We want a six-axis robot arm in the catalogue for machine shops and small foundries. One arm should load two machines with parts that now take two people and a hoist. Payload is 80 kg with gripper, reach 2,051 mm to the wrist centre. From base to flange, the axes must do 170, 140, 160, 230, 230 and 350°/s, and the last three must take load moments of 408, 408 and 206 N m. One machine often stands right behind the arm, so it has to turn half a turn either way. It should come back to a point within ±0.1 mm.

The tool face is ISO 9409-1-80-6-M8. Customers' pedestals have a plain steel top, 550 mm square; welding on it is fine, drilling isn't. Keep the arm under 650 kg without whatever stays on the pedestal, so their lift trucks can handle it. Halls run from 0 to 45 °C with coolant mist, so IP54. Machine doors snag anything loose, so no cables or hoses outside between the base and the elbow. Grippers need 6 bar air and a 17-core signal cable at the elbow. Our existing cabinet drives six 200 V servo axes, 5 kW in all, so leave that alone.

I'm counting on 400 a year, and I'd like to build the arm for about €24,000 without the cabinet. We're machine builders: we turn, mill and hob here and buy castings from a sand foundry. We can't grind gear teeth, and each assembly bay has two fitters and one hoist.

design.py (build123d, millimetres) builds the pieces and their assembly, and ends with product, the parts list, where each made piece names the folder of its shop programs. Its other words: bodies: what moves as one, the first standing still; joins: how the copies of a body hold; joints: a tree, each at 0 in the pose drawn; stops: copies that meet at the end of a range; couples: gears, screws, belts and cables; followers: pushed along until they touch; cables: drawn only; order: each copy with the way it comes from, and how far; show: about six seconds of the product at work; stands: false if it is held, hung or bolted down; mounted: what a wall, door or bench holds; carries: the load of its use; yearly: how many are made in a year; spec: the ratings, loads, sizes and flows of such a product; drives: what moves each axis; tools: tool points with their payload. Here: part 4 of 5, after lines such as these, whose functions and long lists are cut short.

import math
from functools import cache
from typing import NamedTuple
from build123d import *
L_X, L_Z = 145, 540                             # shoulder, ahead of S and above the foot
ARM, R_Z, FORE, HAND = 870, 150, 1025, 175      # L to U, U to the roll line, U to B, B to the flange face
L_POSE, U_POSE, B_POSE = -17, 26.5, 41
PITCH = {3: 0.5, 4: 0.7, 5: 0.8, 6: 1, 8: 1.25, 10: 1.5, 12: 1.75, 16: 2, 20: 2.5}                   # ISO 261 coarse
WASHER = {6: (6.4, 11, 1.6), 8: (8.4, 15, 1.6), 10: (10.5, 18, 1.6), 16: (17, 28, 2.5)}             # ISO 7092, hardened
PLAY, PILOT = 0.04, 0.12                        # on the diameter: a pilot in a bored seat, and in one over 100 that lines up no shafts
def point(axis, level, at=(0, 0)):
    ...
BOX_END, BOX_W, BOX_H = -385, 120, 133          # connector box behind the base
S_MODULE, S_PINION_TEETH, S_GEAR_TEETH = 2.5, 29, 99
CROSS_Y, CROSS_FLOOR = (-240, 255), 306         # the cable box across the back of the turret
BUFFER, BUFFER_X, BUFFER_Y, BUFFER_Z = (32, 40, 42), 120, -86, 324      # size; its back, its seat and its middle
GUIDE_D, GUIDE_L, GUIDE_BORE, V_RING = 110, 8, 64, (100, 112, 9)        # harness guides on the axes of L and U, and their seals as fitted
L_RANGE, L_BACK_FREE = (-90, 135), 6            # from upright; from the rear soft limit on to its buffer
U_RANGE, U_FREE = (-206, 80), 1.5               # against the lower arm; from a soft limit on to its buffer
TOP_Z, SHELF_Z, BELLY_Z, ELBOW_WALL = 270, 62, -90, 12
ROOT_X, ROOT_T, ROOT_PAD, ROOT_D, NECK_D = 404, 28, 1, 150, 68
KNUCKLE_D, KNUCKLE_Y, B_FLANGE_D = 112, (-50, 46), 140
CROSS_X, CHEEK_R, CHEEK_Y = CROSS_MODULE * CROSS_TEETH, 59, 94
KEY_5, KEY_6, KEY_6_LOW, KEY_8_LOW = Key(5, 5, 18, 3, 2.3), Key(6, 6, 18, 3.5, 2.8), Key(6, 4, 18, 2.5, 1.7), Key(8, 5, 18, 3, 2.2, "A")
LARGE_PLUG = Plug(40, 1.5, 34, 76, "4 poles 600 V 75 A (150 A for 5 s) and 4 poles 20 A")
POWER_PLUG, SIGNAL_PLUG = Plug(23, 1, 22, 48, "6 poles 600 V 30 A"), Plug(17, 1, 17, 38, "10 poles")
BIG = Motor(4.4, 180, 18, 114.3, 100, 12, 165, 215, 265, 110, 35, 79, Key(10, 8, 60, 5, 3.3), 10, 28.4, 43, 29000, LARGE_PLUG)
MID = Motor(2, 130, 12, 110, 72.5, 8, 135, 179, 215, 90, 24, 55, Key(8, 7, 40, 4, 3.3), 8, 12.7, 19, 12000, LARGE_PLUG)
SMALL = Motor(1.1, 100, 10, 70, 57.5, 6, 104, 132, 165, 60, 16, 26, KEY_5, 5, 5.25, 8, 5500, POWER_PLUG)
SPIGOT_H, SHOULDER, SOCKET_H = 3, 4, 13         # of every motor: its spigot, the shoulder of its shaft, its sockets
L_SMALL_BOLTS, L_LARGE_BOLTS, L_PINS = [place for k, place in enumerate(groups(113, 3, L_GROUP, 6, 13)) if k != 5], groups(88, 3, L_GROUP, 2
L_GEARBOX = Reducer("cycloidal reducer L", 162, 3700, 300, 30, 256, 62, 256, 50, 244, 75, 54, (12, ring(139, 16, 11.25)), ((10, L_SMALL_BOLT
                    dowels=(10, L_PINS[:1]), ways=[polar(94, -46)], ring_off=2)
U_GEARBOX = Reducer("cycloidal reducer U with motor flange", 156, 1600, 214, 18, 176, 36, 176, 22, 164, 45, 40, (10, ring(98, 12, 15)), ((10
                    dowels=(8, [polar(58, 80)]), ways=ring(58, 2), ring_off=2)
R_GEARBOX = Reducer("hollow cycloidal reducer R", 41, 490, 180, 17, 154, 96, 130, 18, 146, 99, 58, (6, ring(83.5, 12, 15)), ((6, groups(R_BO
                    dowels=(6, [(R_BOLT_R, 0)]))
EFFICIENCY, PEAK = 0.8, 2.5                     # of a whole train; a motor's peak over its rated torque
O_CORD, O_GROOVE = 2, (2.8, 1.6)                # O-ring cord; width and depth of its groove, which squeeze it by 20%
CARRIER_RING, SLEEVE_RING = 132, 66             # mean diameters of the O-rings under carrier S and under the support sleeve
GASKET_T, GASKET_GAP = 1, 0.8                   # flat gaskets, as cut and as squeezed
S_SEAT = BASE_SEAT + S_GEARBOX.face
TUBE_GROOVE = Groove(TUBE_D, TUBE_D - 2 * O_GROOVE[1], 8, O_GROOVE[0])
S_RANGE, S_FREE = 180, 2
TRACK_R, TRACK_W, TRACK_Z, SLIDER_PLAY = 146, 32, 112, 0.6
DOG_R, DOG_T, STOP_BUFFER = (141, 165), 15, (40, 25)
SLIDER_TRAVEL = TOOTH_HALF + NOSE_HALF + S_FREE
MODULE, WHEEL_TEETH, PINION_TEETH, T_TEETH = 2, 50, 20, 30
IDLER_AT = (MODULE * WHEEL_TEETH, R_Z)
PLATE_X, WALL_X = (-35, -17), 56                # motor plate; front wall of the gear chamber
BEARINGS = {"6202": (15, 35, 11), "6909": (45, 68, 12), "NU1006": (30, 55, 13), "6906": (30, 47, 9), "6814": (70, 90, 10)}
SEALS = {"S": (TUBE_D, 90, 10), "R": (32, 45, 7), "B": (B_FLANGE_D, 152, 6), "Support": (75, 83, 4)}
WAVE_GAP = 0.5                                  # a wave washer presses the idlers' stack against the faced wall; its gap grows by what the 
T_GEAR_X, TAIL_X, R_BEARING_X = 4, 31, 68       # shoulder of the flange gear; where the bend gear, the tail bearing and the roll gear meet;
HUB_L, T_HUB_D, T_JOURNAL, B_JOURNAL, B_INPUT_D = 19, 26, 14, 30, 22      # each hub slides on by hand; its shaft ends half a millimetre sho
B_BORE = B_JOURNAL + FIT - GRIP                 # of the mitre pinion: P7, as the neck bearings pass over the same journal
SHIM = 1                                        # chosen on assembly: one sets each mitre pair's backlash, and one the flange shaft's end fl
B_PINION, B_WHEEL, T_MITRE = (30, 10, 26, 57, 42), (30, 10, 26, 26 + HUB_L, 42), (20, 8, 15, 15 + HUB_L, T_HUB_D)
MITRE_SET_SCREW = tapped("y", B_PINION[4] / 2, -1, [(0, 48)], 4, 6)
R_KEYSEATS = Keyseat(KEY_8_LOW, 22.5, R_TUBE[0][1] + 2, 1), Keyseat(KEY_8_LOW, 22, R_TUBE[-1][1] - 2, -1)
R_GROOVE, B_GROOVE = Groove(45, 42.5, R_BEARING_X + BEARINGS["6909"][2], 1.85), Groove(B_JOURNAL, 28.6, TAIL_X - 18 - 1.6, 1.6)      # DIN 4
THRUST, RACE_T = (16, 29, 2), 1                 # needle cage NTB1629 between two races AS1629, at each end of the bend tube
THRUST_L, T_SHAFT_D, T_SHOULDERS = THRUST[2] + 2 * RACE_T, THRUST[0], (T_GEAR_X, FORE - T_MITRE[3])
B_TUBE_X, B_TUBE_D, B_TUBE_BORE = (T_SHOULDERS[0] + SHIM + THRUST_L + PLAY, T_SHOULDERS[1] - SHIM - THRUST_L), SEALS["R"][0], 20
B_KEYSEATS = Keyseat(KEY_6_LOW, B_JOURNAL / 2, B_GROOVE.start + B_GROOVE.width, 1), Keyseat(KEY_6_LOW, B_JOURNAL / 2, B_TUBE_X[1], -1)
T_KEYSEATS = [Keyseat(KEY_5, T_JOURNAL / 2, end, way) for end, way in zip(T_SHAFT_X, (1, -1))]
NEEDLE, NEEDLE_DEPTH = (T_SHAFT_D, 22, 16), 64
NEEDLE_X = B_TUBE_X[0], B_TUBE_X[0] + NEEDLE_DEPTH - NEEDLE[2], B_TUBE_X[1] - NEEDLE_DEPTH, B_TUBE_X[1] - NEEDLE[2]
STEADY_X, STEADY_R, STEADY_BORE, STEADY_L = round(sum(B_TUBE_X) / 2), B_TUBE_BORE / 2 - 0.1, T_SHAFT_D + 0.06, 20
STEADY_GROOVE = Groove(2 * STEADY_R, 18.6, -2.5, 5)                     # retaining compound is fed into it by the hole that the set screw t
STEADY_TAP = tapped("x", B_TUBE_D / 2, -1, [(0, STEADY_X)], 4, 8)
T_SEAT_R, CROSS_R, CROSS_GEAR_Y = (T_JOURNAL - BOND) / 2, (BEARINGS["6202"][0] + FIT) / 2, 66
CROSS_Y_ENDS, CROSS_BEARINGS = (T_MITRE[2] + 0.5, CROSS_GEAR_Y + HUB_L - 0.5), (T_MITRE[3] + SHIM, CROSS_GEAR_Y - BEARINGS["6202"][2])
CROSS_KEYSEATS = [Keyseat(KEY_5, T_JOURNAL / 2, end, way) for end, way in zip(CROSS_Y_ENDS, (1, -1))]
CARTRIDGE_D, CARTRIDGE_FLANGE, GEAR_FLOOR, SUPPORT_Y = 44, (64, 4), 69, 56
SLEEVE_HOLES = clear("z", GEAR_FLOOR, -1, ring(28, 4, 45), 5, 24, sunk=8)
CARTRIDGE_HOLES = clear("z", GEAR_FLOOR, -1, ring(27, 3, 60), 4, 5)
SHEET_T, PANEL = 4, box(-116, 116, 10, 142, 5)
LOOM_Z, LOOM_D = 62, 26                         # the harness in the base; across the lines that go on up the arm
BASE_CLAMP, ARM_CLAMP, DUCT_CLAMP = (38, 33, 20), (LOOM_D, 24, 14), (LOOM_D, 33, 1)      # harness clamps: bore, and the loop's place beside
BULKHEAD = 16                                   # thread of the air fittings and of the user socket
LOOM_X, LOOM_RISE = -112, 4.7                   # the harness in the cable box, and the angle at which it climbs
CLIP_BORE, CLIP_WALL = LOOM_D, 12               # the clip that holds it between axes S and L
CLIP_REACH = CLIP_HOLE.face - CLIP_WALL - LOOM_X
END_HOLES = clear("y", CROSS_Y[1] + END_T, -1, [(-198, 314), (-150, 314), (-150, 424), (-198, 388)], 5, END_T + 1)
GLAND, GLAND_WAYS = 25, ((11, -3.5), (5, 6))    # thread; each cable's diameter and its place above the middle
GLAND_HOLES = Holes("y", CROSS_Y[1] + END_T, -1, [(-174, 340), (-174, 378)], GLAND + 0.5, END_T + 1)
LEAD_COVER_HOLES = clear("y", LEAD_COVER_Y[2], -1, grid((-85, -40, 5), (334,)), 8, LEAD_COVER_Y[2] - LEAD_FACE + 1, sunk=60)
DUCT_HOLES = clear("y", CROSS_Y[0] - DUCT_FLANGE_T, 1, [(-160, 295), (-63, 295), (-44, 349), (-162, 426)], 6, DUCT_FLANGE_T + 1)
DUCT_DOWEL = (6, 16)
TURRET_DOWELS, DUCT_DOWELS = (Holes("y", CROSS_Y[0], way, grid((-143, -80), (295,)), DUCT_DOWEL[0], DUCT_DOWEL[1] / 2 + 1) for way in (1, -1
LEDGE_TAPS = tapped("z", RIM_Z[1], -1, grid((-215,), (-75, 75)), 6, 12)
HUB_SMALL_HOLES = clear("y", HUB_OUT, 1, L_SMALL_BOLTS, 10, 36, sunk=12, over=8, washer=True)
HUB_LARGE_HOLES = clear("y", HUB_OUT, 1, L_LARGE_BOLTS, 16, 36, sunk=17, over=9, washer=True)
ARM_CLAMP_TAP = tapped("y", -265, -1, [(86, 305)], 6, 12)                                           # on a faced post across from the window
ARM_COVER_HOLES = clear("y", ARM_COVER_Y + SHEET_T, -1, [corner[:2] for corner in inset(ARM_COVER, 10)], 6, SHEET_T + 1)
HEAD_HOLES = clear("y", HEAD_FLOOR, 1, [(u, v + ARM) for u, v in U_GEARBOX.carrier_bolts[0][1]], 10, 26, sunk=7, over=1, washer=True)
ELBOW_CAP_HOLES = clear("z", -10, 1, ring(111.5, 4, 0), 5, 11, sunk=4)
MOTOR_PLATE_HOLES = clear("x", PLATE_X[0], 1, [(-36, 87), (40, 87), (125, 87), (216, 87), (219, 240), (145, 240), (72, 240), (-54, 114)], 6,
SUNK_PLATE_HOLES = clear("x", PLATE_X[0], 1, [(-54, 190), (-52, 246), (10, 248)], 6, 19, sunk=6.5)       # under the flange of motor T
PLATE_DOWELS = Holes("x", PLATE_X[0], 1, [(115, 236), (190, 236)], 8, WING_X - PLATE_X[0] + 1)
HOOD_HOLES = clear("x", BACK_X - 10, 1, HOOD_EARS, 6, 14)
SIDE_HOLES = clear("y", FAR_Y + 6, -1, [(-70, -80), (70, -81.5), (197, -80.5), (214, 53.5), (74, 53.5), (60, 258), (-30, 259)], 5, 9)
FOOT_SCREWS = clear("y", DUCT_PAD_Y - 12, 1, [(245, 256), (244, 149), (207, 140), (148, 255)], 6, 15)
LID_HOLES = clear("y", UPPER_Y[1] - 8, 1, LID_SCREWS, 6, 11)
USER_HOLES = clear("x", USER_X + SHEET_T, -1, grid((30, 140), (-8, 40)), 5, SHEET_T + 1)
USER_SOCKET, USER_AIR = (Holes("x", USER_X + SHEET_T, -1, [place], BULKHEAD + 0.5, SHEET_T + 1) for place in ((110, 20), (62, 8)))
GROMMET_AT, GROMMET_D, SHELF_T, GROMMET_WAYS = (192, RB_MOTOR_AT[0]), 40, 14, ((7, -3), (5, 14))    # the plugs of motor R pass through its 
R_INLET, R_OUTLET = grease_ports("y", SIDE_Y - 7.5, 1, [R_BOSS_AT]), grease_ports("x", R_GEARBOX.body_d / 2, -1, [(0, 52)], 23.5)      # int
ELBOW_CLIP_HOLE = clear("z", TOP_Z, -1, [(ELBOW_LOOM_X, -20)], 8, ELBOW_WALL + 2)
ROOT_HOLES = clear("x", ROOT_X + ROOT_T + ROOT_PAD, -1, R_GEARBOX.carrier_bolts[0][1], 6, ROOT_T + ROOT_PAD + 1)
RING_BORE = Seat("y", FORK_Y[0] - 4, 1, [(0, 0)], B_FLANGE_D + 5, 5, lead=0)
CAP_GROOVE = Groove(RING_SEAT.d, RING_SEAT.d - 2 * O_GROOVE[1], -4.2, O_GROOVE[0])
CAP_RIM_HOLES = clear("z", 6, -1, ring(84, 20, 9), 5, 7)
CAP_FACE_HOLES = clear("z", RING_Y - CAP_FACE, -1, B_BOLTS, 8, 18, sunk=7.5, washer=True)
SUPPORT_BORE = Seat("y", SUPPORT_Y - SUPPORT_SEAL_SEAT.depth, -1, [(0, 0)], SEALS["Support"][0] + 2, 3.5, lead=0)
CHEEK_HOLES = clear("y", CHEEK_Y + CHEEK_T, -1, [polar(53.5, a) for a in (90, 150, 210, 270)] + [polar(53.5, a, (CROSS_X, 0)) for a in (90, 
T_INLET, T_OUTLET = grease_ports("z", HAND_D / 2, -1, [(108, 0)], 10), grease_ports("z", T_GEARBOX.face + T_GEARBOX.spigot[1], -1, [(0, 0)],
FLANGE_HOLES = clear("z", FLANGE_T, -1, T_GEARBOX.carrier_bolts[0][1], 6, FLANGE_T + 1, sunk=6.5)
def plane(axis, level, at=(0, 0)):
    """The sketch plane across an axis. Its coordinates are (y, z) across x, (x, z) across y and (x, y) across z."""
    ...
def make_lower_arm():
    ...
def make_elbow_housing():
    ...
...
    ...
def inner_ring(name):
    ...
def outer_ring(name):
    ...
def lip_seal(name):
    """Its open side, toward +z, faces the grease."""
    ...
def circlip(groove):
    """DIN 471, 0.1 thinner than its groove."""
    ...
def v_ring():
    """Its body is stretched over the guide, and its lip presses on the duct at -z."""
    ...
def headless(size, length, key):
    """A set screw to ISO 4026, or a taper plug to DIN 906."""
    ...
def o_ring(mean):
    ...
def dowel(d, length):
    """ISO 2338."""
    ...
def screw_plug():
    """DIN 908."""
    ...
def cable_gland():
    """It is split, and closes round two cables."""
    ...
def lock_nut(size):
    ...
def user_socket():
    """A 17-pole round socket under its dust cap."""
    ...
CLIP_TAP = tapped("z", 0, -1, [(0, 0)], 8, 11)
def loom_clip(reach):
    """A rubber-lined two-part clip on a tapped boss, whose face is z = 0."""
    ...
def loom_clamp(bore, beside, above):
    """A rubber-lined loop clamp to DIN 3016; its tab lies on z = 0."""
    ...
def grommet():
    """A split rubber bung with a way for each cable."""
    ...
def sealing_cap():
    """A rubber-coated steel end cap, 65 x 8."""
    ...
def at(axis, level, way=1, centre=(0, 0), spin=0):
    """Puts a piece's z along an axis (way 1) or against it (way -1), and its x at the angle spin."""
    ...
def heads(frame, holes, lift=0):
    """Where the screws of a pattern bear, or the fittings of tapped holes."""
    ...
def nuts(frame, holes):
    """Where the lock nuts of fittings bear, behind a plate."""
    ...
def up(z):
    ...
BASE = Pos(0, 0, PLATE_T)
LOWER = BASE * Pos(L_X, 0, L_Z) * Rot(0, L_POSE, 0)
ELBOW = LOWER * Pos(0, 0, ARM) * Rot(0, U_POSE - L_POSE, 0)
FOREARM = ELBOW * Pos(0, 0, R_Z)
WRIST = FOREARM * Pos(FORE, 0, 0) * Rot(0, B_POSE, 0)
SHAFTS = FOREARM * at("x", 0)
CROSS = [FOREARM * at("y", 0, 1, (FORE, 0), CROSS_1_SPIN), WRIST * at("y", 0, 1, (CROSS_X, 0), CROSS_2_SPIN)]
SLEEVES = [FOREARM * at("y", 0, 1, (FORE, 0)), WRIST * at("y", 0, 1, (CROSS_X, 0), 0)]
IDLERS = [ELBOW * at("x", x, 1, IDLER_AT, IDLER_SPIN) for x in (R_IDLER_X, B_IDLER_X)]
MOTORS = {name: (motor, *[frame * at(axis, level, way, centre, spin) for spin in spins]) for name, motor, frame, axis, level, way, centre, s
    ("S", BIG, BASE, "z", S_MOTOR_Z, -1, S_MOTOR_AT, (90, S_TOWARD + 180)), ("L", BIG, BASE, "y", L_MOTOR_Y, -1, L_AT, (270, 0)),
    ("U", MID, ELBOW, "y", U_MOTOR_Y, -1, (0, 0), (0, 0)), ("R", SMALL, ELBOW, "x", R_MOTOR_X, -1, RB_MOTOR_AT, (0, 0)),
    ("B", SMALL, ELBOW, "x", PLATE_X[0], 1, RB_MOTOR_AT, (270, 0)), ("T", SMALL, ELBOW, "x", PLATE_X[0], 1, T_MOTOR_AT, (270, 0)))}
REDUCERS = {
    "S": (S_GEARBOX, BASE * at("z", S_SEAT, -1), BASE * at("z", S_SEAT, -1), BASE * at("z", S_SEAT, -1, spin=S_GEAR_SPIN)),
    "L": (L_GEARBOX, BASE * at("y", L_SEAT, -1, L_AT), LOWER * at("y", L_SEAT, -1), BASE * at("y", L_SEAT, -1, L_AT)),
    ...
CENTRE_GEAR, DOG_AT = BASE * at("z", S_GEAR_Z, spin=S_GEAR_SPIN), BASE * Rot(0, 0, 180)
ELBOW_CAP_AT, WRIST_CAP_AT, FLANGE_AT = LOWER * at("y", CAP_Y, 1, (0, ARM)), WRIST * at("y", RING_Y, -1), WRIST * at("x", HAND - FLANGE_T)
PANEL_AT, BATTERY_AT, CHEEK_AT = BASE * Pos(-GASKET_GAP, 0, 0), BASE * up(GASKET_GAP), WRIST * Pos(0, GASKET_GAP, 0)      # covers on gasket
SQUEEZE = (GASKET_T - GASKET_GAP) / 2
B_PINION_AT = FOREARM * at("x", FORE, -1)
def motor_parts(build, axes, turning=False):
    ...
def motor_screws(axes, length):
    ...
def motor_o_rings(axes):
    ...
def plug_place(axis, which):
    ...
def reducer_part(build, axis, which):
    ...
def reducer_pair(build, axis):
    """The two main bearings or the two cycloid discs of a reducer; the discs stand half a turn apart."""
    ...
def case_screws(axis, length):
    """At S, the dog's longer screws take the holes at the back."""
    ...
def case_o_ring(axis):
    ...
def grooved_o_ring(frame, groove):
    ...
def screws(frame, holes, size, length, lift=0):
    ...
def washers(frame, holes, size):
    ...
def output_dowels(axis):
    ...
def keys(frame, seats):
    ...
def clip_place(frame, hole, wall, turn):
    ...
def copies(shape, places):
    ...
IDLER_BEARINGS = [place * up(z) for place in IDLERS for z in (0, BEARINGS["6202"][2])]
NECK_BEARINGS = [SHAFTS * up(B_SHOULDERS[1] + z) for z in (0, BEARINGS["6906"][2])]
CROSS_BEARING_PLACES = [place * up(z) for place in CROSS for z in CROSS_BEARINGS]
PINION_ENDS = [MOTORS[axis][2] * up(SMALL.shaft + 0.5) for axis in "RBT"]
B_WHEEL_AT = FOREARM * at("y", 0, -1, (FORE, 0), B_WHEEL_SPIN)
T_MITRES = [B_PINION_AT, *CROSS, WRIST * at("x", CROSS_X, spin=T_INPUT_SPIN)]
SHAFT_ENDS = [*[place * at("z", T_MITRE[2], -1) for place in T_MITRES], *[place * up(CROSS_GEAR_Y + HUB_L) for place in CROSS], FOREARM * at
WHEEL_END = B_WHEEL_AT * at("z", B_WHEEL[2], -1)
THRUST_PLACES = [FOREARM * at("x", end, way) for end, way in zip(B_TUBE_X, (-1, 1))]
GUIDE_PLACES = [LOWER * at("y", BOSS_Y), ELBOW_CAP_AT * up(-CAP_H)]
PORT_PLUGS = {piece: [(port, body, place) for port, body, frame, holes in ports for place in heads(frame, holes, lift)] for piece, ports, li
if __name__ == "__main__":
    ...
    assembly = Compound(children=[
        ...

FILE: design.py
        *screws(BASE, END_HOLES, 5, 12),  # End cover screw
        *copies(cable_gland(), [place * Rot(0, 0, turn) for place, turn in zip(heads(BASE, GLAND_HOLES), (180, 0))]),  # Cable gland
        *copies(lock_nut(GLAND), nuts(BASE, GLAND_HOLES)),  # Gland nut
        BASE * make_lead_cover(),  # Lead cover-1
        *screws(BASE, LEAD_COVER_HOLES, 8, 65),  # Lead cover screw
        BASE * make_lower_duct(),  # Lower duct-1
        *screws(BASE, DUCT_HOLES, 6, 22),  # Lower duct screw
        *copies(dowel(*DUCT_DOWEL), [BASE * at("y", CROSS_Y[0] - DUCT_DOWEL[1] / 2, 1, place) for place in DUCT_DOWELS.at]),  # Duct dowel
        *screws(BASE, LEDGE_TAPS, 6, 10),  # Ledge screw
        *[place * screw_plug() for *_, place in PORT_PLUGS["Grease plug"]],  # Grease plug
        *[place * headless(10, PLUG_THREAD, 5) for *_, place in PORT_PLUGS["Flush plug"]],  # Flush plug

        reducer_part(reducer_case, "L", 1),  # L reducer case-1
        reducer_part(reducer_carrier, "L", 2),  # L reducer carrier-1
        reducer_part(reducer_input, "L", 3),  # L reducer input-1
        *screws(REDUCERS["L"][3], draw_bolt_hole(L_GEARBOX), 10, 35),  # L draw bolt
        *reducer_pair(main_bearing, "L"),  # L main bearing
        *reducer_pair(cycloid_disc, "L"),  # L cycloid disc
        case_o_ring("L"),  # L case O-ring-1
        *case_screws("L", 50),  # L case screw
        LOWER * make_lower_arm(),  # Lower arm-1
        *output_dowels("L"),  # L dowel
        *washers(LOWER, HUB_SMALL_HOLES, 10),  # Small hub washer
        *screws(LOWER, HUB_SMALL_HOLES, 10, 40, WASHER[10][2]),  # Small hub screw
        *washers(LOWER, HUB_LARGE_HOLES, 16),  # Large hub washer
        *screws(LOWER, HUB_LARGE_HOLES, 16, 40, WASHER[16][2]),  # Large hub screw
        *output_dowels("U"),  # U dowel
        *washers(LOWER, HEAD_HOLES, 10),  # Head washer
        *screws(LOWER, HEAD_HOLES, 10, 30, WASHER[10][2]),  # Head screw
        heads(LOWER, ARM_CLAMP_TAP)[0] * loom_clamp(*ARM_CLAMP),  # Arm harness clamp-1
        *screws(LOWER, ARM_CLAMP_TAP, 6, 12, CLAMP_T),  # Arm clamp screw
        LOWER * make_arm_cover(),  # Arm cover-1
        *screws(LOWER, ARM_COVER_HOLES, 6, 14),  # Arm cover screw
        *copies(make_harness_guide(), GUIDE_PLACES),  # Harness guide
        *copies(v_ring(), GUIDE_PLACES),  # V-ring
        ELBOW_CAP_AT * make_elbow_cap(),  # Elbow cap-1
        *screws(ELBOW_CAP_AT, ELBOW_CAP_HOLES, 5, 16),  # Elbow cap screw

        reducer_part(reducer_case, "U", 1),  # U reducer case-1
        reducer_part(reducer_carrier, "U", 2),  # U reducer carrier-1
        reducer_part(reducer_input, "U", 3),  # U reducer input-1
        *screws(REDUCERS["U"][3], draw_bolt_hole(U_GEARBOX), 8, 25),  # U draw bolt
        *reducer_pair(main_bearing, "U"),  # U main bearing
        *reducer_pair(cycloid_disc, "U"),  # U cycloid disc
        case_o_ring("U"),  # U case O-ring-1
        *case_screws("U", 35),  # U case screw
        *motor_parts(motor_stator, "U"),  # Elbow stator
        *motor_parts(motor_rotor, "U", True),  # Elbow rotor
        *motor_parts(motor_brake, "U"),  # Elbow brake
        *motor_parts(motor_encoder, "U"),  # Elbow encoder
        *motor_o_rings("U"),  # Elbow motor O-ring
        *motor_screws("U", 25),  # Elbow motor screw
        ELBOW * make_elbow_housing(),  # Elbow housing-1
        clip_place(ELBOW, ELBOW_CLIP_HOLE, ELBOW_WALL, 90) * loom_clip(CLIP_REACH),  # Elbow harness clamp-1
        *screws(ELBOW, ELBOW_CLIP_HOLE, 8, 22),  # Elbow clamp screw
        ELBOW * make_upper_duct(),  # Upper duct-1
        *screws(ELBOW, FOOT_SCREWS, 6, 22),  # Upper duct screw
        ELBOW * make_duct_lid(),  # Duct lid-1
        *screws(ELBOW, LID_HOLES, 6, 20),  # Duct lid screw
        ELBOW * make_motor_hood(),  # Motor hood-1
        *screws(ELBOW, HOOD_HOLES, 6, 20),  # Hood screw
        ELBOW * make_side_cover(),  # Side cover-1
        *screws(ELBOW, SIDE_HOLES, 5, 16),  # Side cover screw
        ELBOW * make_user_plate(),  # User plate-1
        *screws(ELBOW, USER_HOLES, 5, 12),  # User plate screw
        heads(ELBOW, USER_SOCKET)[0] * user_socket(),  # User socket-1
        ELBOW * at("z", SHELF_Z, 1, GROMMET_AT) * grommet(),  # Grommet-1

        ELBOW * make_motor_plate(),  # Motor plate-1
        *screws(ELBOW, MOTOR_PLATE_HOLES, 6, 30),  # Motor plate screw
        *screws(ELBOW, SUNK_PLATE_HOLES, 6, 22),  # Sunk plate screw
        *copies(dowel(PLATE_DOWELS.d, DOWEL_L), [ELBOW * at("x", PLATE_X[1] - DOWEL_L / 2, 1, place) for place in PLATE_DOWELS.at]),  # Dowel
        *motor_parts(motor_stator, "RBT"),  # Wrist stator
        *motor_parts(motor_rotor, "RBT", True),  # Wrist rotor
        *motor_parts(motor_brake, "RBT"),  # Wrist brake
        *motor_parts(motor_encoder, "RBT"),  # Wrist encoder
        *motor_o_rings("RBT"),  # Wrist motor O-ring
        *motor_screws("RBT", 18),  # Wrist motor screw
        *copies(round_plug(LARGE_PLUG), [plug_place(axis, 0) for axis in "SLU"]),  # Large power plug
        *copies(round_plug(POWER_PLUG), [plug_place(axis, 0) for axis in "RBT"]),  # Power plug
        *copies(round_plug(SIGNAL_PLUG), [plug_place(axis, 1) for axis in MOTORS]),  # Encoder plug
        *copies(make_wrist_pinion(), [MOTORS[axis][2] * up(SHOULDER) for axis in "RBT"]),  # Wrist pinion
        *copies(washer(*END_WASHER), PINION_ENDS),  # Pinion washer
        *copies(screw(5, 12), [place * up(END_WASHER[2]) for place in PINION_ENDS]),  # Pinion screw
        ELBOW * at("x", 0, 1, IDLER_AT) * make_idler_pin(),  # Idler pin-1
        *copies(make_idler_gear(), IDLERS),  # Idler gear
        *copies(inner_ring("6202"), IDLER_BEARINGS),  # Idler inner ring
        *copies(outer_ring("6202"), IDLER_BEARINGS),  # Idler outer ring
        *copies(make_idler_spacer(), [place * up(2 * BEARINGS["6202"][2]) for place in IDLERS]),  # Idler spacer
        IDLERS[1] * up(-(WAVE_GAP + WAVE_WASHER[2]) / 2) * washer(*WAVE_WASHER),  # Wave washer-1
        SHAFTS * make_roll_tube(),  # Roll tube-1
        *keys(SHAFTS, R_KEYSEATS),  # Roll key
        SHAFTS * up(TAIL_X) * make_roll_gear(),  # Roll gear-1
        SHAFTS * up(R_BEARING_X) * inner_ring("6909"),  # Roll inner ring-1
        SHAFTS * up(R_BEARING_X) * outer_ring("6909"),  # Roll outer ring-1
        SHAFTS * up(R_GROOVE.start) * circlip(R_GROOVE),  # Roll circlip-1
        SHAFTS * up(TAIL_X) * inner_ring("NU1006"),  # Tail inner ring-1
        SHAFTS * up(TAIL_X) * outer_ring("NU1006"),  # Tail outer ring-1
        FOREARM * at("x", TAIL_X, -1) * make_bend_gear(),  # Bend gear-1
        FOREARM * at("x", B_GROOVE.start + B_GROOVE.width, -1, spin=180) * circlip(B_GROOVE),  # Circlip-1
        FOREARM * at("x", T_GEAR_X, -1) * make_flange_gear(),  # Flange gear-1

        reducer_part(reducer_case, "R", 1),  # R reducer case-1
        reducer_part(reducer_carrier, "R", 2),  # R reducer carrier-1
        reducer_part(reducer_input, "R", 3),  # R reducer input-1
        *reducer_pair(main_bearing, "R"),  # R main bearing
        *reducer_pair(cycloid_disc, "R"),  # R cycloid disc
        case_o_ring("R"),  # R case O-ring-1
        *case_screws("R", 30),  # R case screw
        FOREARM * make_forearm(),  # Forearm-1
        FOREARM * at("x", ROOT_X + R_GEARBOX.spigot[1], -1) * lip_seal("R"),  # R lip seal-1
        *output_dowels("R"),  # R dowel
        *washers(FOREARM, ROOT_HOLES, 6),  # Forearm washer
        *screws(FOREARM, ROOT_HOLES, 6, 40, WASHER[6][2]),  # Forearm screw
        SHAFTS * make_bend_tube(),  # Bend tube-1
        *keys(SHAFTS, B_KEYSEATS),  # Bend key
        *copies(inner_ring("6906"), NECK_BEARINGS),  # Neck inner ring
        *copies(outer_ring("6906"), NECK_BEARINGS),  # Neck outer ring
        *copies(washer(NEEDLE[0] + PLAY, *NEEDLE[1:]), [SHAFTS * up(x) for x in NEEDLE_X]),  # Needle bearing
        SHAFTS * up(STEADY_X) * make_steady_bush(),  # Steady bush-1
        SHAFTS * make_flange_shaft(),  # Flange shaft-1
        *copies(washer(*T_SHIM[:2], RACE_T), [place * up(z) for place in THRUST_PLACES for z in (0, THRUST_L - RACE_T)]),  # Thrust washer
        *copies(washer(*T_SHIM[:2], THRUST[2]), [place * up(RACE_T) for place in THRUST_PLACES]),  # Thrust cage
        *keys(SHAFTS, T_KEYSEATS) + keys(CROSS[0], CROSS_KEYSEATS) + keys(CROSS[1], CROSS_KEYSEATS),  # Small key
        B_PINION_AT * mitre(B_PINION, B_BORE, KEY_6_LOW, MITRE_SET_SCREW),  # Bend mitre pinion-1
        *copies(headless(4, 6, 2), heads(B_PINION_AT, MITRE_SET_SCREW) + heads(SHAFTS, STEADY_TAP, (STEADY_GROOVE.d - B_TUBE_D) / 2 + 6)),  # Set screw
        B_PINION_AT * up(B_PINION[3]) * washer(B_JOURNAL + PLAY, B_PINION[4], SHIM),  # Large shim-1
        *copies(washer(*T_SHIM), [SHAFTS * up(T_GEAR_X), B_PINION_AT * up(T_MITRE[3])]),  # Small shim
        *copies(washer(*CROSS_SHIM), [place * up(T_MITRE[3]) for place in CROSS]),  # Cross shim
        B_WHEEL_AT * mitre(B_WHEEL, B_INPUT_D, KEY_6),  # Bend mitre wheel-1
        WHEEL_END * washer(*WHEEL_WASHER),  # Wheel washer-1
        *copies(mitre(T_MITRE, T_JOURNAL, KEY_5), T_MITRES),  # Small mitre gear
        FOREARM * at("x", FORE + 36) * sealing_cap(),  # Sealing cap-1

        reducer_part(reducer_case, "B", 1),  # B reducer case-1
        reducer_part(reducer_carrier, "B", 2),  # B reducer carrier-1
        reducer_part(reducer_input, "B", 3),  # B reducer input-1
        *reducer_pair(main_bearing, "B"),  # B main bearing
        *reducer_pair(cycloid_disc, "B"),  # B cycloid disc
        case_o_ring("B"),  # B case O-ring-1
        *case_screws("B", 25),  # B case screw
        WRIST * make_wrist_housing(),  # Wrist housing-1
        WRIST * at("y", RING_BORE.face, -1) * lip_seal("B"),  # B lip seal-1
        WRIST_CAP_AT * make_wrist_cap(),  # Wrist cap-1
        grooved_o_ring(WRIST_CAP_AT, CAP_GROOVE),  # Wrist cap O-ring-1
        *screws(WRIST_CAP_AT, CAP_RIM_HOLES, 5, 16),  # Cap rim screw
        *output_dowels("B"),  # B dowel
        *washers(WRIST_CAP_AT, CAP_FACE_HOLES, 8),  # Cap face washer
        *screws(WRIST_CAP_AT, CAP_FACE_HOLES, 8, 20, WASHER[8][2]),  # Cap face screw
        SLEEVES[0] * make_support_sleeve(),  # Support sleeve-1
        SLEEVES[0] * up(KNUCKLE_Y[1] - O_GROOVE[1] / 2) * o_ring(SLEEVE_RING),  # Sleeve O-ring-1
        WRIST * at("y", SUPPORT_BORE.face) * lip_seal("Support"),  # Support lip seal-1
        *screws(SLEEVES[0], SLEEVE_HOLES, 5, 25),  # Sleeve screw
        SLEEVES[0] * up(SUPPORT_Y) * inner_ring("6814"),  # Support inner ring-1
        SLEEVES[0] * up(SUPPORT_Y) * outer_ring("6814"),  # Support outer ring-1
        SLEEVES[1] * make_bearing_cartridge(),  # Bearing cartridge-1
        *screws(SLEEVES[1], CARTRIDGE_HOLES, 4, 10),  # Cartridge screw
        *copies(make_cross_shaft(), CROSS),  # Cross shaft
        *copies(inner_ring("6202"), CROSS_BEARING_PLACES),  # Cross inner ring
        *copies(outer_ring("6202"), CROSS_BEARING_PLACES),  # Cross outer ring
        *copies(make_cross_gear(), [place * up(CROSS_GEAR_Y) for place in CROSS]),  # Cross gear
        *copies(washer(*END_WASHER), SHAFT_ENDS),  # End washer
        *copies(screw(5, 12), [place * up(END_WASHER[2]) for place in (*SHAFT_ENDS, WHEEL_END)]),  # End screw
        WRIST * plane("y", CHEEK_Y + GASKET_GAP + SQUEEZE).location * make_cheek_gasket(),  # Cheek gasket-1
        CHEEK_AT * make_cheek_cover(),  # Cheek cover-1
        *screws(CHEEK_AT, CHEEK_HOLES, 4, 14),  # Cheek screw

        reducer_part(reducer_case, "T", 1),  # T reducer case-1
        reducer_part(reducer_carrier, "T", 2),  # T reducer carrier-1
        reducer_part(reducer_input, "T", 3),  # T reducer input-1
        *reducer_pair(main_bearing, "T"),  # T main bearing
        *reducer_pair(cycloid_disc, "T"),  # T cycloid disc
        case_o_ring("T"),  # T case O-ring-1
        *case_screws("T", 20),  # T case screw
        FLANGE_AT * make_tool_flange(),  # Tool flange-1
        *output_dowels("T"),  # T dowel
        *screws(FLANGE_AT, FLANGE_HOLES, 6, 12),  # Flange screw
    ])


# ---------------------------------------------------------------- the product
BLUE, BLACK, BRIGHT, DARK = "#1556b8 paint", "#17181a paint", "steel", "blackened steel"
# The cast aluminium is bought solution-treated and aged (T6), and the alloy steel quenched and tempered.
IRON, DUCTILE, CAST_AL, BAR_AL, SHEET, ALLOY_STEEL = "cast iron", "ductile iron", "aluminium A356", "aluminium 6061-T6", "mild steel S235", "alloy steel 42CrMo4"
MADE = {
    "Pedestal plate": (SHEET, "#e4e4dc paint"), "Base": (IRON, BLUE), "Turret": (DUCTILE, BLUE), "Connector panel": (SHEET, "zinc steel"), "Battery board": ("FR4", "green"),
    **dict.fromkeys(("Battery box", "Lower duct", "Lower arm", "Elbow housing", "Upper duct", "Duct lid", "Motor hood", "Side cover", "Lead cover", "Forearm", "Wrist housing"), (CAST_AL, BLUE)),
    **dict.fromkeys(("Elbow cap", "Wrist cap", "Cheek cover"), (BAR_AL, BLUE)), "Motor plate": (BAR_AL, "aluminium"), "End cover": (SHEET, BLUE), "User plate": (SHEET, BLUE),
    **dict.fromkeys(("Centre gear", "Turret pinion", "Wrist pinion", "Idler gear", "Roll gear", "Bend gear", "Flange gear", "Cross gear"), (ALLOY_STEEL, BRIGHT)),
    **dict.fromkeys(("Roll tube", "Bend tube", "Cross shaft", "Idler pin"), (ALLOY_STEEL, BRIGHT)), "Flange shaft": ("hardened shaft steel", BRIGHT),
    **dict.fromkeys(("Cable tube", "Support sleeve", "Bearing cartridge", "Idler spacer", "Tool flange"), ("steel C45", BRIGHT)),
    **dict.fromkeys(("Panel gasket", "Battery gasket", "Cheek gasket"), ("rubber NBR", "black rubber")), **dict.fromkeys(("Harness guide", "Tube guide"), ("acetal (POM)", "black plastic")),
    **dict.fromkeys(("Front cover", "Arm cover"), (SHEET, BLUE)), **dict.fromkeys(("Stop dog", "Stop slider"), (ALLOY_STEEL, BRIGHT)), "Steady bush": ("phosphor bronze", "bronze")}
# name: size, length, count, finish. All but the earth screws are of class 12.9 and go in with thread-locking fluid.
SCREWS = {
    "Anchor screw": (20, 65, 8, DARK), "Cable tube screw": (6, 16, 4, DARK), "Panel screw": (5, 12, 6, DARK), "Socket screw": (4, 8, 12, DARK), "Battery box screw": (5, 80, 4, BLUE),
    "Board screw": (3, 8, 4, DARK), "S case screw": (12, 45, 12, DARK), "S carrier screw": (16, 65, 12, DARK), "Centre gear screw": (6, 20, 6, DARK), "Large motor screw": (12, 35, 8, DARK),
    "Turret pinion screw": (10, 25, 1, DARK), "End cover screw": (5, 12, 4, BLUE), "Lower duct screw": (6, 22, 4, BLUE), "L case screw": (12, 50, 16, DARK), "Small hub screw": (10, 40, len(L_SMALL_BOLTS), BLUE),
    "Large hub screw": (16, 40, 6, BLUE), "Head screw": (10, 30, 18, DARK), "Elbow cap screw": (5, 16, 4, BLUE), "U case screw": (10, 35, 12, DARK), "Elbow motor screw": (8, 25, 4, DARK),
    "Upper duct screw": (6, 22, 4, BLUE), "Duct lid screw": (6, 20, 4, BLUE), "Hood screw": (6, 20, 4, BLUE), "Side cover screw": (5, 16, 7, BLUE), "User plate screw": (5, 12, 4, BLUE),
    "Motor plate screw": (6, 30, 8, DARK), "Wrist motor screw": (6, 18, 12, DARK), "Pinion screw": (5, 12, 3, DARK), "R case screw": (6, 30, 12, BLUE), "Forearm screw": (6, 40, 16, BLUE),
    "B case screw": (6, 25, 12, DARK), "Cap rim screw": (5, 16, 20, BLUE), "Cap face screw": (8, 20, 15, BLUE), "Sleeve screw": (5, 25, 4, DARK), "Cartridge screw": (4, 10, 3, DARK),
    "End screw": (5, 12, 8, DARK), "Cheek screw": (4, 14, 8, BLUE), "T case screw": (5, 20, 12, BLUE), "Flange screw": (6, 12, 12, BRIGHT), "Clamp screw": (6, 12, 2, DARK),
    "Earth screw": (6, 10, 2, "zinc steel"), "Buffer screw": (6, 20, 4, DARK), "Turret clamp screw": (8, 22, 1, BLUE), "Arm clamp screw": (6, 12, 1, DARK), "Elbow clamp screw": (8, 22, 1, BLUE),
    "Front cover screw": (6, 12, 4, BLUE), "Arm cover screw": (6, 14, 4, BLUE), "Stop dog screw": (12, 60, 4, DARK), "Sunk plate screw": (6, 22, 3, DARK),
    "L draw bolt": (10, 35, 1, DARK), "U draw bolt": (8, 25, 1, DARK), "Ledge screw": (6, 10, 2, BLUE), "Lead cover screw": (8, 65, 3, BLUE)}
# The outputs' screws are tightened until their hardened washers press on the machined aluminium with 240 N/mm2 (M6 14 kN, M8 27, M10 38, M16 90). At a friction of 0.12, and without their dowels,
# the joints hold 14500 N m (L), 5600 (U), 1750 (R) and 1700 (B), which is 1.4 times the drives' peaks or more.
HARD_WASHERS = {"Small hub": 10, "Large hub": 16, "Head": 10, "Forearm": 6, "Cap face": 8}
FINE = 1.5       # pitch of the bulkhead threads
MOTOR_NAMES = {"S": ("Large", 1), "L": ("Large", 2), "U": ("Elbow", 1), "R": ("Wrist", 1), "B": ("Wrist", 2), "T": ("Wrist", 3)}
# The neck bearings locate the bend tube. The tail bearing lets it slide, as the aluminium forearm grows 0.4 more than the steel over 40 K.
# Of each 6202 only the ring that turns is pressed, which takes 0.009 of the 0.011 to 0.025 of clearance C3.
RINGS = {"Idler": ("C3 ball bearing", "6202"), "Roll": ("ball bearing", "6909"), "Tail": ("cylindrical roller bearing", "NU1006"), "Neck": ("sealed ball bearing", "6906"),
         "Cross": ("C3 ball bearing", "6202"), "Support": ("ball bearing", "6814")}


def named(name, *numbers):
    return [f"{name}-{n}" for n in numbers or (1,)]


def every(*names):
    return [f"{name}-{n + 1}" for name in names for n in range(SCREWS[name][2])]


def one(*names):
    return [f"{name}-1" for name in names]


def bought(name, finish=BRIGHT, material="steel", **more):
    return {"bought": name, "finish": finish, "material": material, **more}

def thread(d, start, end, male=False, pitch=None):
    return {"male": male, "d": d, "pitch": pitch or PITCH[d], "from": list(start), "to": list(end)}


def threads(*patterns):
    return [thread(h.d, point(h.axis, h.face, place), point(h.axis, h.face + h.way * h.depth, place), pitch=h.fine) for h in patterns for place in h.at]


def stud(d, length, pitch=None):
    return [thread(d, (0, 0, 0), (0, 0, -length), True, pitch)]


def motor_pieces(name, m):
    sockets = [[thread(plug.d, (x + 3, 0, z), (x + SOCKET_H, 0, z), True, plug.pitch)] for plug, (x, z) in zip((m.plug, SIGNAL_PLUG), m.sockets)]
    return {f"{name} stator": bought(m.name, BLACK, grams=m.grams * 0.56), f"{name} rotor": bought(m.name, grams=m.grams * 0.24, threads=threads(end_tap(m))),
            f"{name} brake": bought(m.name, BLACK, grams=m.grams * 0.17, threads=sockets[0]), f"{name} encoder": bought(m.name, BLACK, grams=m.grams * 0.03, threads=sockets[1])}


def reducer_pieces(axis):
    r = REDUCERS[axis][0]
    return {f"{axis} reducer case": bought(r.name, BLUE if axis in "RT" else BRIGHT, grams=r.grams[0], threads=threads(*{"U": [U_MOTOR_TAPS], "R": [R_OUTLET]}.get(axis, []))),
            f"{axis} reducer carrier": bought(r.name, BLUE if axis == "R" else BRIGHT, grams=r.grams[1], threads=threads(*carrier_taps(r), *[T_OUTLET] * (axis == "T"))),
            f"{axis} reducer input": bought(r.name, grams=r.grams[2], threads=threads(*INPUT_TAPS.get(axis, []))),
            f"{axis} main bearing": bought(r.name, grams=r.grams[3]), f"{axis} cycloid disc": bought(r.name, grams=r.grams[4]),
            f"{axis} case O-ring": {"bought": f"ORING {r.ring_d - O_CORD:g}x{O_CORD}"}}


PIECES = {
    **{name: {"folder": name.lower().replace(" ", "_"), "material": material, "finish": finish} for name, (material, finish) in MADE.items()},
    **{name: {"bought": f"ISO4762 M{size}x{length}", "finish": finish} for name, (size, length, _, finish) in SCREWS.items()},
    **{k: v for name, m in (("Large", BIG), ("Elbow", MID), ("Wrist", SMALL)) for k, v in motor_pieces(name, m).items()},
    **{f"{name} motor O-ring": {"bought": f"ORING {round(m.spigot) + 8 - O_CORD}x{O_CORD}"} for name, m in (("Large", BIG), ("Elbow", MID), ("Wrist", SMALL))},
    **{k: v for axis in REDUCERS for k, v in reducer_pieces(axis).items()},
    **{f"{name} {side} ring": bought("{} {} ({} x {} x {})".format(kind, size, *BEARINGS[size])) for name, (kind, size) in RINGS.items() for side in ("inner", "outer")},
    **{f"{axis} lip seal": bought("radial shaft seal {} x {} x {}".format(*size), "black rubber", "rubber NBR") for axis, size in SEALS.items()},
    **{f"{name} O-ring": {"bought": f"ORING {int(bore)}x{O_CORD}"}
       for name, bore in (("S carrier", CARRIER_RING - O_CORD), ("Sleeve", SLEEVE_RING - O_CORD), ("Cable tube", TUBE_GROOVE.d), ("Wrist cap", CAP_GROOVE.d))},
    **{name: {**bought(f"circlip DIN 471 {groove.outside} x {groove.width - 0.1:g}", DARK, "spring steel"), "flexible": True} for name, groove in (("Circlip", B_GROOVE), ("Roll circlip", R_GROOVE))},
    **{f"{axis} dowel": {"bought": f"ISO2338 {r.dowels[0]}x{2 * r.dowels[0]}"} for axis, (r, *_) in REDUCERS.items() if r.dowels[0]},
    **{f"{name} washer": bought(f"hardened washer ISO 7092 M{size}, 300 HV", SCREWS[f"{name} screw"][3]) for name, size in HARD_WASHERS.items()},
    "Set screw": {"bought": "ISO4026 M4x6"}, "Wave washer": {"bought": "DIN137 M14"},
    "Large shim": bought(f"shim DIN 988 {B_JOURNAL} x {B_PINION[4]} x {SHIM}"), "Small shim": bought(f"shim {T_SHAFT_D} x {T_SHIM[1]} x {SHIM}"),
    "Cross shim": bought(f"shim DIN 988 {int(CROSS_SHIM[0])} x {CROSS_SHIM[1]} x {SHIM}"),
    "Earth lug": bought("ring terminal DIN 46234 M6, 6 mm2", "tin", "copper"), "Earth washer": bought("toothed lock washer DIN 6797 A, M6", "zinc steel", "spring steel"),
    "Anchor washer": {"bought": "ISO7089 M20"}, "Anchor spring washer": bought("split lock washer DIN 127 B, M20", DARK, "spring steel"), "Turret pinion washer": bought("shaft end washer 10.5 x 44 x 4"),
    **{f"{name} washer": bought("shaft end washer {} x {} x {}".format(*size)) for name, size in (("Pinion", END_WASHER), ("End", END_WASHER), ("Wheel", WHEEL_WASHER))},
    **dict.fromkeys(("Thrust washer", "Thrust cage"), bought("needle thrust bearing NTB1629 with two races AS1629")), "Needle bearing": bought("sealed needle bearing HK1616-2RS"),
    **{f"{name} key": bought(f"parallel key DIN 6885 {k.form} {k.w} x {k.h} x {k.length}") for name, k in (("Roll", KEY_8_LOW), ("Bend", KEY_6_LOW), ("Small", KEY_5))},
    "Bend mitre pinion": bought(f"hardened and ground mitre gear, module {MODULE}, {B_PINION[0]} teeth, bore {B_JOURNAL} P7", threads=threads(MITRE_SET_SCREW)),
    "Bend mitre wheel": bought(f"hardened and ground mitre gear, module {MODULE}, {B_WHEEL[0]} teeth, bore {B_INPUT_D} H7"),
    "Small mitre gear": bought(f"hardened and ground mitre gear, module {MODULE}, {T_MITRE[0]} teeth, bore {T_JOURNAL} H7"), "Sealing cap": bought("sealing end cap 65 x 8", "black rubber", "rubber NBR"),
    "V-ring": bought(f"V-ring seal VA-{V_RING[0]}", "black rubber", "rubber NBR"),
    "Eye bolt": bought("eye bolt DIN 580 M16", "zinc steel", threads=stud(16, 27)), "Grease plug": bought("screw plug DIN 908 M10x1 with captive seal", BLUE, threads=stud(10, PLUG_THREAD, 1)),
    "Flush plug": bought("taper plug DIN 906 M10x1", BLUE, threads=stud(10, PLUG_THREAD, 1)),
    "Buffer": bought("urethane stop buffer {} x {} x {} with moulded-in washer".format(*BUFFER), "#5a4a3c plastic", "TPU", grams=65),
    "Stop buffer": bought("urethane round {} x {}, 90 Shore A".format(*STOP_BUFFER), "#5a4a3c plastic", "TPU", grams=38),
    "Cable gland": bought(f"split cable gland M{GLAND} with an insert for two cables", "black plastic", "PA6", threads=stud(GLAND, 13, FINE)),
    "Grommet": bought(f"split grommet for two cables, hole {GROMMET_D}", "black rubber", "rubber NBR"),
    **{f"{name} nut": bought(f"lock nut M{d}", "chrome", "brass", threads=[thread(d, (0, 0, 0), (0, 0, LOCK_NUTS[d][1]), pitch=FINE)]) for name, d in (("Bulkhead", BULKHEAD), ("Gland", GLAND))},
    **{f"{name} harness clamp": bought(f"rubber-lined cable clamp DIN 3016, {size[0]} mm", "zinc steel") for name, size in (("Base", BASE_CLAMP), ("Arm", ARM_CLAMP), ("Duct", DUCT_CLAMP))},
    **{f"{name} harness clamp": bought(f"rubber-lined two-part cable clamp, {CLIP_BORE} mm, with M8 boss", "zinc steel", threads=threads(CLIP_TAP)) for name in ("Turret", "Elbow")},
    "Dowel": {"bought": f"ISO2338 {PLATE_DOWELS.d}x{DOWEL_L}"}, "Duct dowel": {"bought": "ISO2338 {}x{}".format(*DUCT_DOWEL)},
    "Power socket": bought("modular rectangular connector socket, size 16 B, 400 V: 6 poles 100 A, 12 poles 20 A and earth", "#8a8c8e paint", "zinc", grams=380),
    "Drive socket": bought("modular rectangular connector socket, size 16 B, 400 V: 12 poles 50 A and earth", "#8a8c8e paint", "zinc", grams=360),
    "Signal socket": bought("rectangular connector socket, size 16 B, 250 V: 72 poles 10 A and earth", "#8a8c8e paint", "zinc", grams=300),
    "Air fitting": bought("push-in bulkhead elbow M16 for 8 mm hose", "white plastic", "acetal (POM)", threads=stud(BULKHEAD, 10, FINE)),
    "User socket": bought("round connector socket, 17 poles, with dust cap", "chrome", "zinc", grams=70, threads=stud(BULKHEAD, 10, FINE)),
    **{name: bought(f"keyed angled round plug M{plug.d}, {plug.rating}", "chrome", "zinc", grams=round(plug.d ** 2 / 4), threads=[thread(plug.d, (0, 0, -8), (0, 0, 0), pitch=plug.pitch)])
       for name, plug in (("Large power plug", LARGE_PLUG), ("Power plug", POWER_PLUG), ("Encoder plug", SIGNAL_PLUG))}}


def of_motor(axis, *parts):
    name, n = MOTOR_NAMES[axis]
    return [f"{name} {part}-{n}" for part in parts]


def motor_bolts(axis):
    name, n = MOTOR_NAMES[axis]
    return named(f"{name} motor screw", *range(4 * n - 3, 4 * n + 1))


def plugs(axis):
    k = list(MOTORS).index(axis)
    return [f"{'Large power' if axis in 'SLU' else 'Power'} plug-{k % 3 + 1}", f"Encoder plug-{k + 1}"]


def plugs_of(what):
    """The plugs of a port, or of a body."""
    return [f"{piece}-{n + 1}" for piece, rows in PORT_PLUGS.items() for n, (port, body, _) in enumerate(rows) if what in (port, body)]


def washed(*names):
    """The hardened washers of these screws."""
    return [f"{name} washer-{n + 1}" for name in names for n in range(SCREWS[f"{name} screw"][2])]


def dowels(axis):
    return [f"{axis} dowel-{n + 1}" for n in range(len(REDUCERS[axis][0].dowels[1]))]


def shaft_end(*numbers):
    return [f"End {part}-{n}" for n in numbers for part in ("washer", "screw")]


def motor_fixed(axes):
    return [c for axis in axes for c in of_motor(axis, "stator", "brake", "encoder", "motor O-ring") + motor_bolts(axis) + plugs(axis)]


def case_side(axis):
    return one(f"{axis} reducer case", f"{axis} case O-ring") + named(f"{axis} main bearing", 1, 2) + every(f"{axis} case screw")


def carrier_side(axis):
    return one(f"{axis} reducer carrier") + named(f"{axis} cycloid disc", 1, 2) + dowels(axis)


def wrist_rotor(axis):
    n = MOTOR_NAMES[axis][1]
    return [f"{name}-{n}" for name in ("Wrist rotor", "Wrist pinion", "Pinion washer", "Pinion screw")]


def cross_body(n):
    return [f"Cross shaft-{n}", f"Cross gear-{n}", f"Small mitre gear-{n + 1}", f"Cross shim-{n}", *shaft_end(n + 1, n + 4), *named("Small key", 2 * n + 1, 2 * n + 2), *named("Cross inner ring", 2 * n - 1, 2 * n)]


BODIES = {
    "base": one("Base"), "S slider": one("Stop slider"),
    "turret": one("Turret", "S lip seal", "Eye bolt", "Buffer", "Buffer screw", "Turret harness clamp", "Turret clamp screw", "End cover", "Lead cover", "Lower duct", "Stop dog") + case_side("S") + case_side("L") + motor_fixed("SL")
    + every("End cover screw", "Lead cover screw", "Lower duct screw", "Stop dog screw", "Ledge screw") + named("Duct dowel", 1, 2) + named("Cable gland", 1, 2) + named("Gland nut", 1, 2) + plugs_of("turret"),
    "lower arm": one("Lower arm", "Elbow cap", "Arm cover", "Arm harness clamp", "Arm clamp screw") + carrier_side("L") + carrier_side("U") + every("Small hub screw", "Large hub screw", "Head screw", "Elbow cap screw", "Arm cover screw")
    + washed("Small hub", "Large hub", "Head") + named("Harness guide", 1, 2) + named("V-ring", 1, 2) + named("Buffer", 2, 3, 4) + named("Buffer screw", 2, 3, 4) + ["Earth washer-2", "Earth lug-2", "Earth screw-2"] + plugs_of("lower arm"),
    "elbow": one("Elbow housing", "Upper duct", "Duct lid", "Motor hood", "Side cover", "User plate", "User socket", "Motor plate", "Idler pin", "Wave washer", "Roll outer ring", "Elbow harness clamp", "Elbow clamp screw")
    + case_side("U") + case_side("R") + motor_fixed("URBT") + every("Upper duct screw", "Duct lid screw", "Hood screw", "Side cover screw", "User plate screw", "Motor plate screw", "Sunk plate screw")
    + ["Air fitting-2", "Duct harness clamp-1", "Clamp screw-2", "Grommet-1"] + named("Bulkhead nut", 2, 3) + named("Dowel", 1, 2) + named("Idler inner ring", 1, 2, 3, 4) + named("Idler spacer", 1, 2) + plugs_of("elbow"),
    "forearm": one("Forearm", "R lip seal", "Sealing cap", "Support sleeve", "Sleeve O-ring", "Support inner ring") + carrier_side("R") + case_side("B") + every("Forearm screw", "Sleeve screw") + washed("Forearm")
    + named("Neck outer ring", 1, 2) + named("Cross outer ring", 1, 2) + plugs_of("forearm"),
    "wrist": one("Wrist housing", "Wrist cap", "Wrist cap O-ring", "B lip seal", "Support lip seal", "Support outer ring", "Bearing cartridge", "Cheek gasket", "Cheek cover") + carrier_side("B") + case_side("T")
    + every("Cap rim screw", "Cap face screw", "Cartridge screw", "Cheek screw") + washed("Cap face") + named("Cross outer ring", 3, 4) + plugs_of("wrist"),
    "flange": one("Tool flange") + carrier_side("T") + every("Flange screw") + plugs_of("flange"),
    "S input": one("S reducer input", "Centre gear") + every("Centre gear screw"),
    "S rotor": one("Large rotor", "Turret pinion", "Turret pinion washer", "Turret pinion screw"),
    "L rotor": ["Large rotor-2", *one("L reducer input", "L draw bolt")], "U rotor": one("Elbow rotor", "U reducer input", "U draw bolt"),
    "R input": one("R reducer input", "Roll tube", "Roll gear", "Roll inner ring", "Roll circlip", "Tail outer ring") + named("Roll key", 1, 2),
    "R idler": one("Idler gear") + named("Idler outer ring", 1, 2), "R rotor": wrist_rotor("R"),
    "B input": one("B reducer input", "Bend mitre wheel", "Wheel washer") + ["End screw-8"],
    "B shaft": one("Bend tube", "Bend gear", "Circlip", "Bend mitre pinion", "Steady bush", "Large shim", "Tail inner ring") + named("Set screw", 1, 2) + named("Bend key", 1, 2) + named("Neck inner ring", 1, 2)
    + named("Needle bearing", 1, 2, 3, 4) + named("Thrust washer", 1, 3),
    "B idler": named("Idler gear", 2) + named("Idler outer ring", 3, 4), "B rotor": wrist_rotor("B"),
    "T input": ["T reducer input-1", "Small mitre gear-4", *shaft_end(4)], "outer cross shaft": cross_body(2), "inner cross shaft": cross_body(1),
    "T shaft": one("Flange shaft", "Flange gear", "Small mitre gear") + shaft_end(1, 7) + named("Small shim", 1, 2) + named("Small key", 1, 2) + named("Thrust washer", 2, 4) + named("Thrust cage", 1, 2),
    "T rotor": wrist_rotor("T")}

# Retaining compound of medium strength, which a puller undoes, holds the outer rings that have a shoulder on one side only.
# Anaerobic flange sealant, which has no thickness to draw, closes the motor plate and the reducers' output faces; liquid gasket closes the ducts' feet, the lid, the hood and the plain covers.
# Each hub is keyed, and shut in by an end screw, a set screw or a circlip; the same compound takes up its play. Only the roll gear and the bend mitre pinion are pressed on, at the bench, on their bare tubes.
JOINS = [[a, b, "glue"] for a, b in (
    ("Roll outer ring-1", "Elbow housing-1"), ("Tail outer ring-1", "Roll gear-1"), ("Neck outer ring-1", "Forearm-1"), ("Neck outer ring-2", "Forearm-1"), ("Support outer ring-1", "Wrist housing-1"),
    ("Tail inner ring-1", "Bend tube-1"), ("Bend gear-1", "Bend tube-1"), ("Steady bush-1", "Bend tube-1"), ("Bend mitre wheel-1", "B reducer input-1"),
    ("Small mitre gear-1", "Flange shaft-1"), ("Flange gear-1", "Flange shaft-1"), ("Small mitre gear-4", "T reducer input-1"),
    *[(hub, f"Cross shaft-{n}") for n in (1, 2) for hub in (f"Small mitre gear-{n + 1}", f"Cross gear-{n}")],
    *[(f"Cross outer ring-{n}", "Support sleeve-1" if n < 3 else "Bearing cartridge-1") for n in (1, 2, 3, 4)])]
JOINS += [[a, b, "press"] for a, b in (
    ("Support lip seal-1", "Wrist housing-1"), ("S lip seal-1", "Turret-1"), ("R lip seal-1", "R reducer carrier-1"), ("B lip seal-1", "Wrist housing-1"), ("Sealing cap-1", "Forearm-1"), ("Idler pin-1", "Elbow housing-1"),
    ("Dowel-1", "Elbow housing-1"), ("Dowel-2", "Elbow housing-1"), ("Grommet-1", "Elbow housing-1"), ("Roll inner ring-1", "Roll tube-1"), ("Roll gear-1", "Roll tube-1"), ("Bend mitre pinion-1", "Bend tube-1"),
    ("Support inner ring-1", "Support sleeve-1"), ("Harness guide-1", "Lower arm-1"), ("Harness guide-2", "Elbow cap-1"),
    *[(pin, f"{axis} reducer carrier-1") for axis in REDUCERS for pin in dowels(axis)],
    *[pair for n in (1, 2) for pair in ((f"Neck inner ring-{n}", "Bend tube-1"), (f"V-ring-{n}", f"Harness guide-{n}"), (f"Duct dowel-{n}", "Turret-1"), (f"Stop buffer-{n}", "Base-1"))],
    *[pair for n in (1, 2, 3, 4) for pair in ((f"Idler outer ring-{n}", f"Idler gear-{(n + 1) // 2}"), (f"Cross inner ring-{n}", f"Cross shaft-{(n + 1) // 2}"), (f"Needle bearing-{n}", "Bend tube-1"))])]
JOINS += [[f"Tube guide-{n}", "Cable tube-1", "snap"] for n in (1, 2)]


def where(frame, *spot):
    return [round(v, 4) for v in (frame * Pos(*spot)).position]


def toward(frame, *way):
    return [round(v, 7) for v in (frame * Pos(*way)).position - frame.position]


UP, ACROSS, AHEAD, OUT = [0, 0, 1], [0, 1, 0], toward(FOREARM, 1, 0, 0), toward(WRIST, 1, 0, 0)
DOWN, LEFT, RIGHT, BACK, IN = [0, 0, -1], [0, 1, 0], [0, -1, 0], toward(FOREARM, -1, 0, 0), toward(WRIST, -1, 0, 0)


def hinge(name, on, moves, place, axis, span=None):
    return {"name": name, "type": "hinge", "on": on, "moves": moves or name, "at": where(place, 0, 0, 0), "axis": axis, **({"range": span} if span else {})}


ELBOW_POSE = U_POSE - L_POSE
# The ranges are the controller's. Buffers stand past both limits of S, L and U.
# U is counted against the lower arm; with L it covers +250 to -165 against the horizontal.
JOINTS = [
    hinge("S", "base", "turret", BASE * up(S_SEAT), UP, [-S_RANGE, S_RANGE]), hinge("L", "turret", "lower arm", REDUCERS["L"][1], ACROSS, [end - L_POSE for end in L_RANGE]),
    hinge("U", "lower arm", "elbow", REDUCERS["U"][1], ACROSS, [end - ELBOW_POSE for end in U_RANGE]), hinge("R", "elbow", "forearm", REDUCERS["R"][1], AHEAD, [-360, 360]),
    hinge("B", "forearm", "wrist", WRIST, ACROSS, [-125 - B_POSE, 125 - B_POSE]), hinge("T", "wrist", "flange", REDUCERS["T"][1], OUT, [-360, 360]),
    hinge("S input", "turret", None, CENTRE_GEAR, UP), hinge("S rotor", "turret", None, MOTORS["S"][2], UP), hinge("L rotor", "turret", None, MOTORS["L"][2], ACROSS),
    hinge("U rotor", "elbow", None, MOTORS["U"][2], ACROSS), hinge("R input", "elbow", None, SHAFTS * up(R_BEARING_X), AHEAD), hinge("R idler", "elbow", None, IDLERS[0], AHEAD),
    hinge("B input", "forearm", None, REDUCERS["B"][3], ACROSS), hinge("B shaft", "forearm", None, NECK_BEARINGS[1], AHEAD), hinge("B idler", "elbow", None, IDLERS[1], AHEAD),
    hinge("T input", "wrist", None, REDUCERS["T"][3], OUT), hinge("outer cross shaft", "wrist", None, CROSS[1] * up(sum(CROSS_BEARINGS) / 2), ACROSS), hinge("inner cross shaft", "forearm", None, CROSS[0] * up(sum(CROSS_BEARINGS) / 2), ACROSS),
    hinge("T shaft", "forearm", None, NECK_BEARINGS[1], AHEAD), *[hinge(f"{axis} rotor", "elbow", None, MOTORS[axis][2], AHEAD) for axis in "RBT"],
    hinge("S slider", "base", None, BASE * up(TRACK_Z), UP, [-SLIDER_TRAVEL, SLIDER_TRAVEL])]
STOPS = [{"joint": "S slider", "at": side * SLIDER_TRAVEL, "between": ["Stop slider-1", f"Stop buffer-{n}"]} for n, side in ((1, 1), (2, -1))]
FOLLOWERS = [{"joint": "S slider", "between": ["Stop slider-1", "Stop dog-1"], "pushed": True}]


def geared(follows, drive, ratio, follower, driver):
    return {"follows": follows, "drive": drive, "ratio": ratio, "between": [follower, driver]}


S_STAGE, RB_STAGE, T_STAGE = S_GEAR_TEETH / S_PINION_TEETH, WHEEL_TEETH / PINION_TEETH, T_TEETH / PINION_TEETH
# The wrist is a differential: motor B also turns with R, and motor T with R and B. Each couple names its main drive only
COUPLES = [
    *[{**geared(f"{axis} {'rotor' if axis in 'LU' else 'input'}", axis, REDUCERS[axis][0].ratio * (-1 if axis == "U" else 1), f"{axis} reducer input-1", f"{axis} reducer carrier-1"), "unit": True} for axis in REDUCERS],
    geared("S rotor", "S input", -S_STAGE, "Turret pinion-1", "Centre gear-1"),
    geared("R idler", "R input", -1, "Idler gear-1", "Roll gear-1"), geared("R rotor", "R idler", -RB_STAGE, "Wrist pinion-1", "Idler gear-1"),
    geared("B shaft", "B input", -1, "Bend mitre pinion-1", "Bend mitre wheel-1"), geared("B idler", "B shaft", -1, "Idler gear-2", "Bend gear-1"),
    geared("B rotor", "B idler", -RB_STAGE, "Wrist pinion-2", "Idler gear-2"),
    geared("outer cross shaft", "T input", -1, "Small mitre gear-3", "Small mitre gear-4"), geared("inner cross shaft", "outer cross shaft", -1, "Cross gear-1", "Cross gear-2"),
    geared("T shaft", "inner cross shaft", 1, "Small mitre gear-1", "Small mitre gear-2"), geared("T rotor", "T shaft", -T_STAGE, "Wrist pinion-3", "Flange gear-1")]


def drive(axis, stage, speed, **more):
    """Rated for what the motor gives through its gearing, or what the reducer bears, whichever is less."""
    r = REDUCERS[axis][0]
    rated = round(min(MOTORS[axis][0].newton_metres * stage * r.ratio * EFFICIENCY, r.newton_metres))
    return {"joint": axis, "by": of_motor(axis, "stator", "rotor"), "rated": rated, "peak": round(rated * PEAK), "speed": speed, "brake": True, **more}


# Motor T turns with R as well as with B
DRIVES = [drive("S", S_STAGE, 170), drive("L", 1, 140), drive("U", 1, 160), drive("R", RB_STAGE, 230), drive("B", RB_STAGE, 230, **{"with": "R"}), drive("T", T_STAGE, 350, **{"with": "B"})]


# ---------------------------------------------------------------- harness
def run(corners, slot=(0, 0)):
    """The points of a cable that lies at slot in a loom. The loom runs straight between corners (body, frame, point, bend radius)."""
    spots = [Vector(where(frame, *spot)) for _, frame, spot, _ in corners]
    ways = [(b - a).normalized() for a, b in zip(spots, spots[1:])]
    shift = Vector(0, *slot)
    points = [(corners[0][0], spots[0] + shift, ways[0])]
    for (body, _, _, radius), spot, come, go in zip(corners[1:], spots[1:], ways, ways[1:]):
        turn = come.get_angle(go)
        reach = radius * math.tan(math.radians(turn / 2))
        if (spot - come * reach + shift - points[-1][1]).length > 8:
            points.append((body, spot - come * reach + shift, come))
        shift = shift.rotate(Axis((0, 0, 0), come.cross(go)), turn)
        points.append((body, spot + go * reach + shift, go))
    points.append((corners[-1][0], spots[-1] + shift, ways[-1]))
    return [[body, [round(v, 2) for v in spot], [round(v, 4) for v in way]] for body, spot, way in points]


def on(body, *corners):
    frame = {"base": BASE, "turret": BASE, "lower arm": LOWER, "elbow": ELBOW}[body]
    return [(body, frame, c[:3], c[3] if len(c) > 3 else 0) for c in corners]


def to_plug(body, axis, which, *corners):
    """The last stretch of a lead, straight into the outlet of its plug. The last corner is (how far before the outlet, bend radius)."""
    plug, (before, radius) = (MOTORS[axis][0].plug, SIGNAL_PLUG)[which], corners[-1]
    return run(on(body, *corners[:-1]) + [(body, plug_place(axis, which), (plug.reach + out, 0, plug.high), bend) for out, bend in ((before, radius), (0, 0))])


def from_panel(y, z, deep=14):
    return [["base", where(PANEL_AT, BOX_END - SHEET_T + deep, y, z), [1, 0, 0]]]


LOWER_DUCT_Y, UPPER_DUCT_Y, DROP_Y = -305, -311, 60     # the loom in the two ducts, and where it comes down in the elbow
HUB_LOOM_Y, (ARM_CLAMP_X, ARM_CLAMP_Z) = -220, ARM_CLAMP_TAP.at[0]
LOOP_X, LOOP_Y, LOOP_R = (-120, 116), -112, 55          # the slack loop in the base
UPPER_ASIDE, TURRET_ASIDE, INNER_R, OUTER_R = 6, -11.5, 8, 10.5     # the two looms side by side; the two layers of the upper one


def slack_loop(aside):
    """From the base's clamp round under the reducer, and up the tube. aside: to the left of the clamp's middle."""
    back, front, side, inside = LOOP_X[0] + aside, LOOP_X[1] - aside, LOOP_Y + aside, LOOP_R - aside
    return (on("base", (-255, aside, LOOM_Z), (back, aside, LOOM_Z, LOOP_R + aside), *[(x, y, LOOM_Z, inside) for x, y in ((back, side), (front, side), (front, -aside))], (0, -aside, LOOM_Z, 50))
            + on("turret", (0, -aside, 342, 44)))


SHOULDER_LOOM = slack_loop(UPPER_ASIDE) + on("turret", (LOOM_X, -UPPER_ASIDE, 342, 46), (LOOM_X, LOWER_DUCT_Y, 366, 44), (L_X, LOWER_DUCT_Y, L_Z, 40))
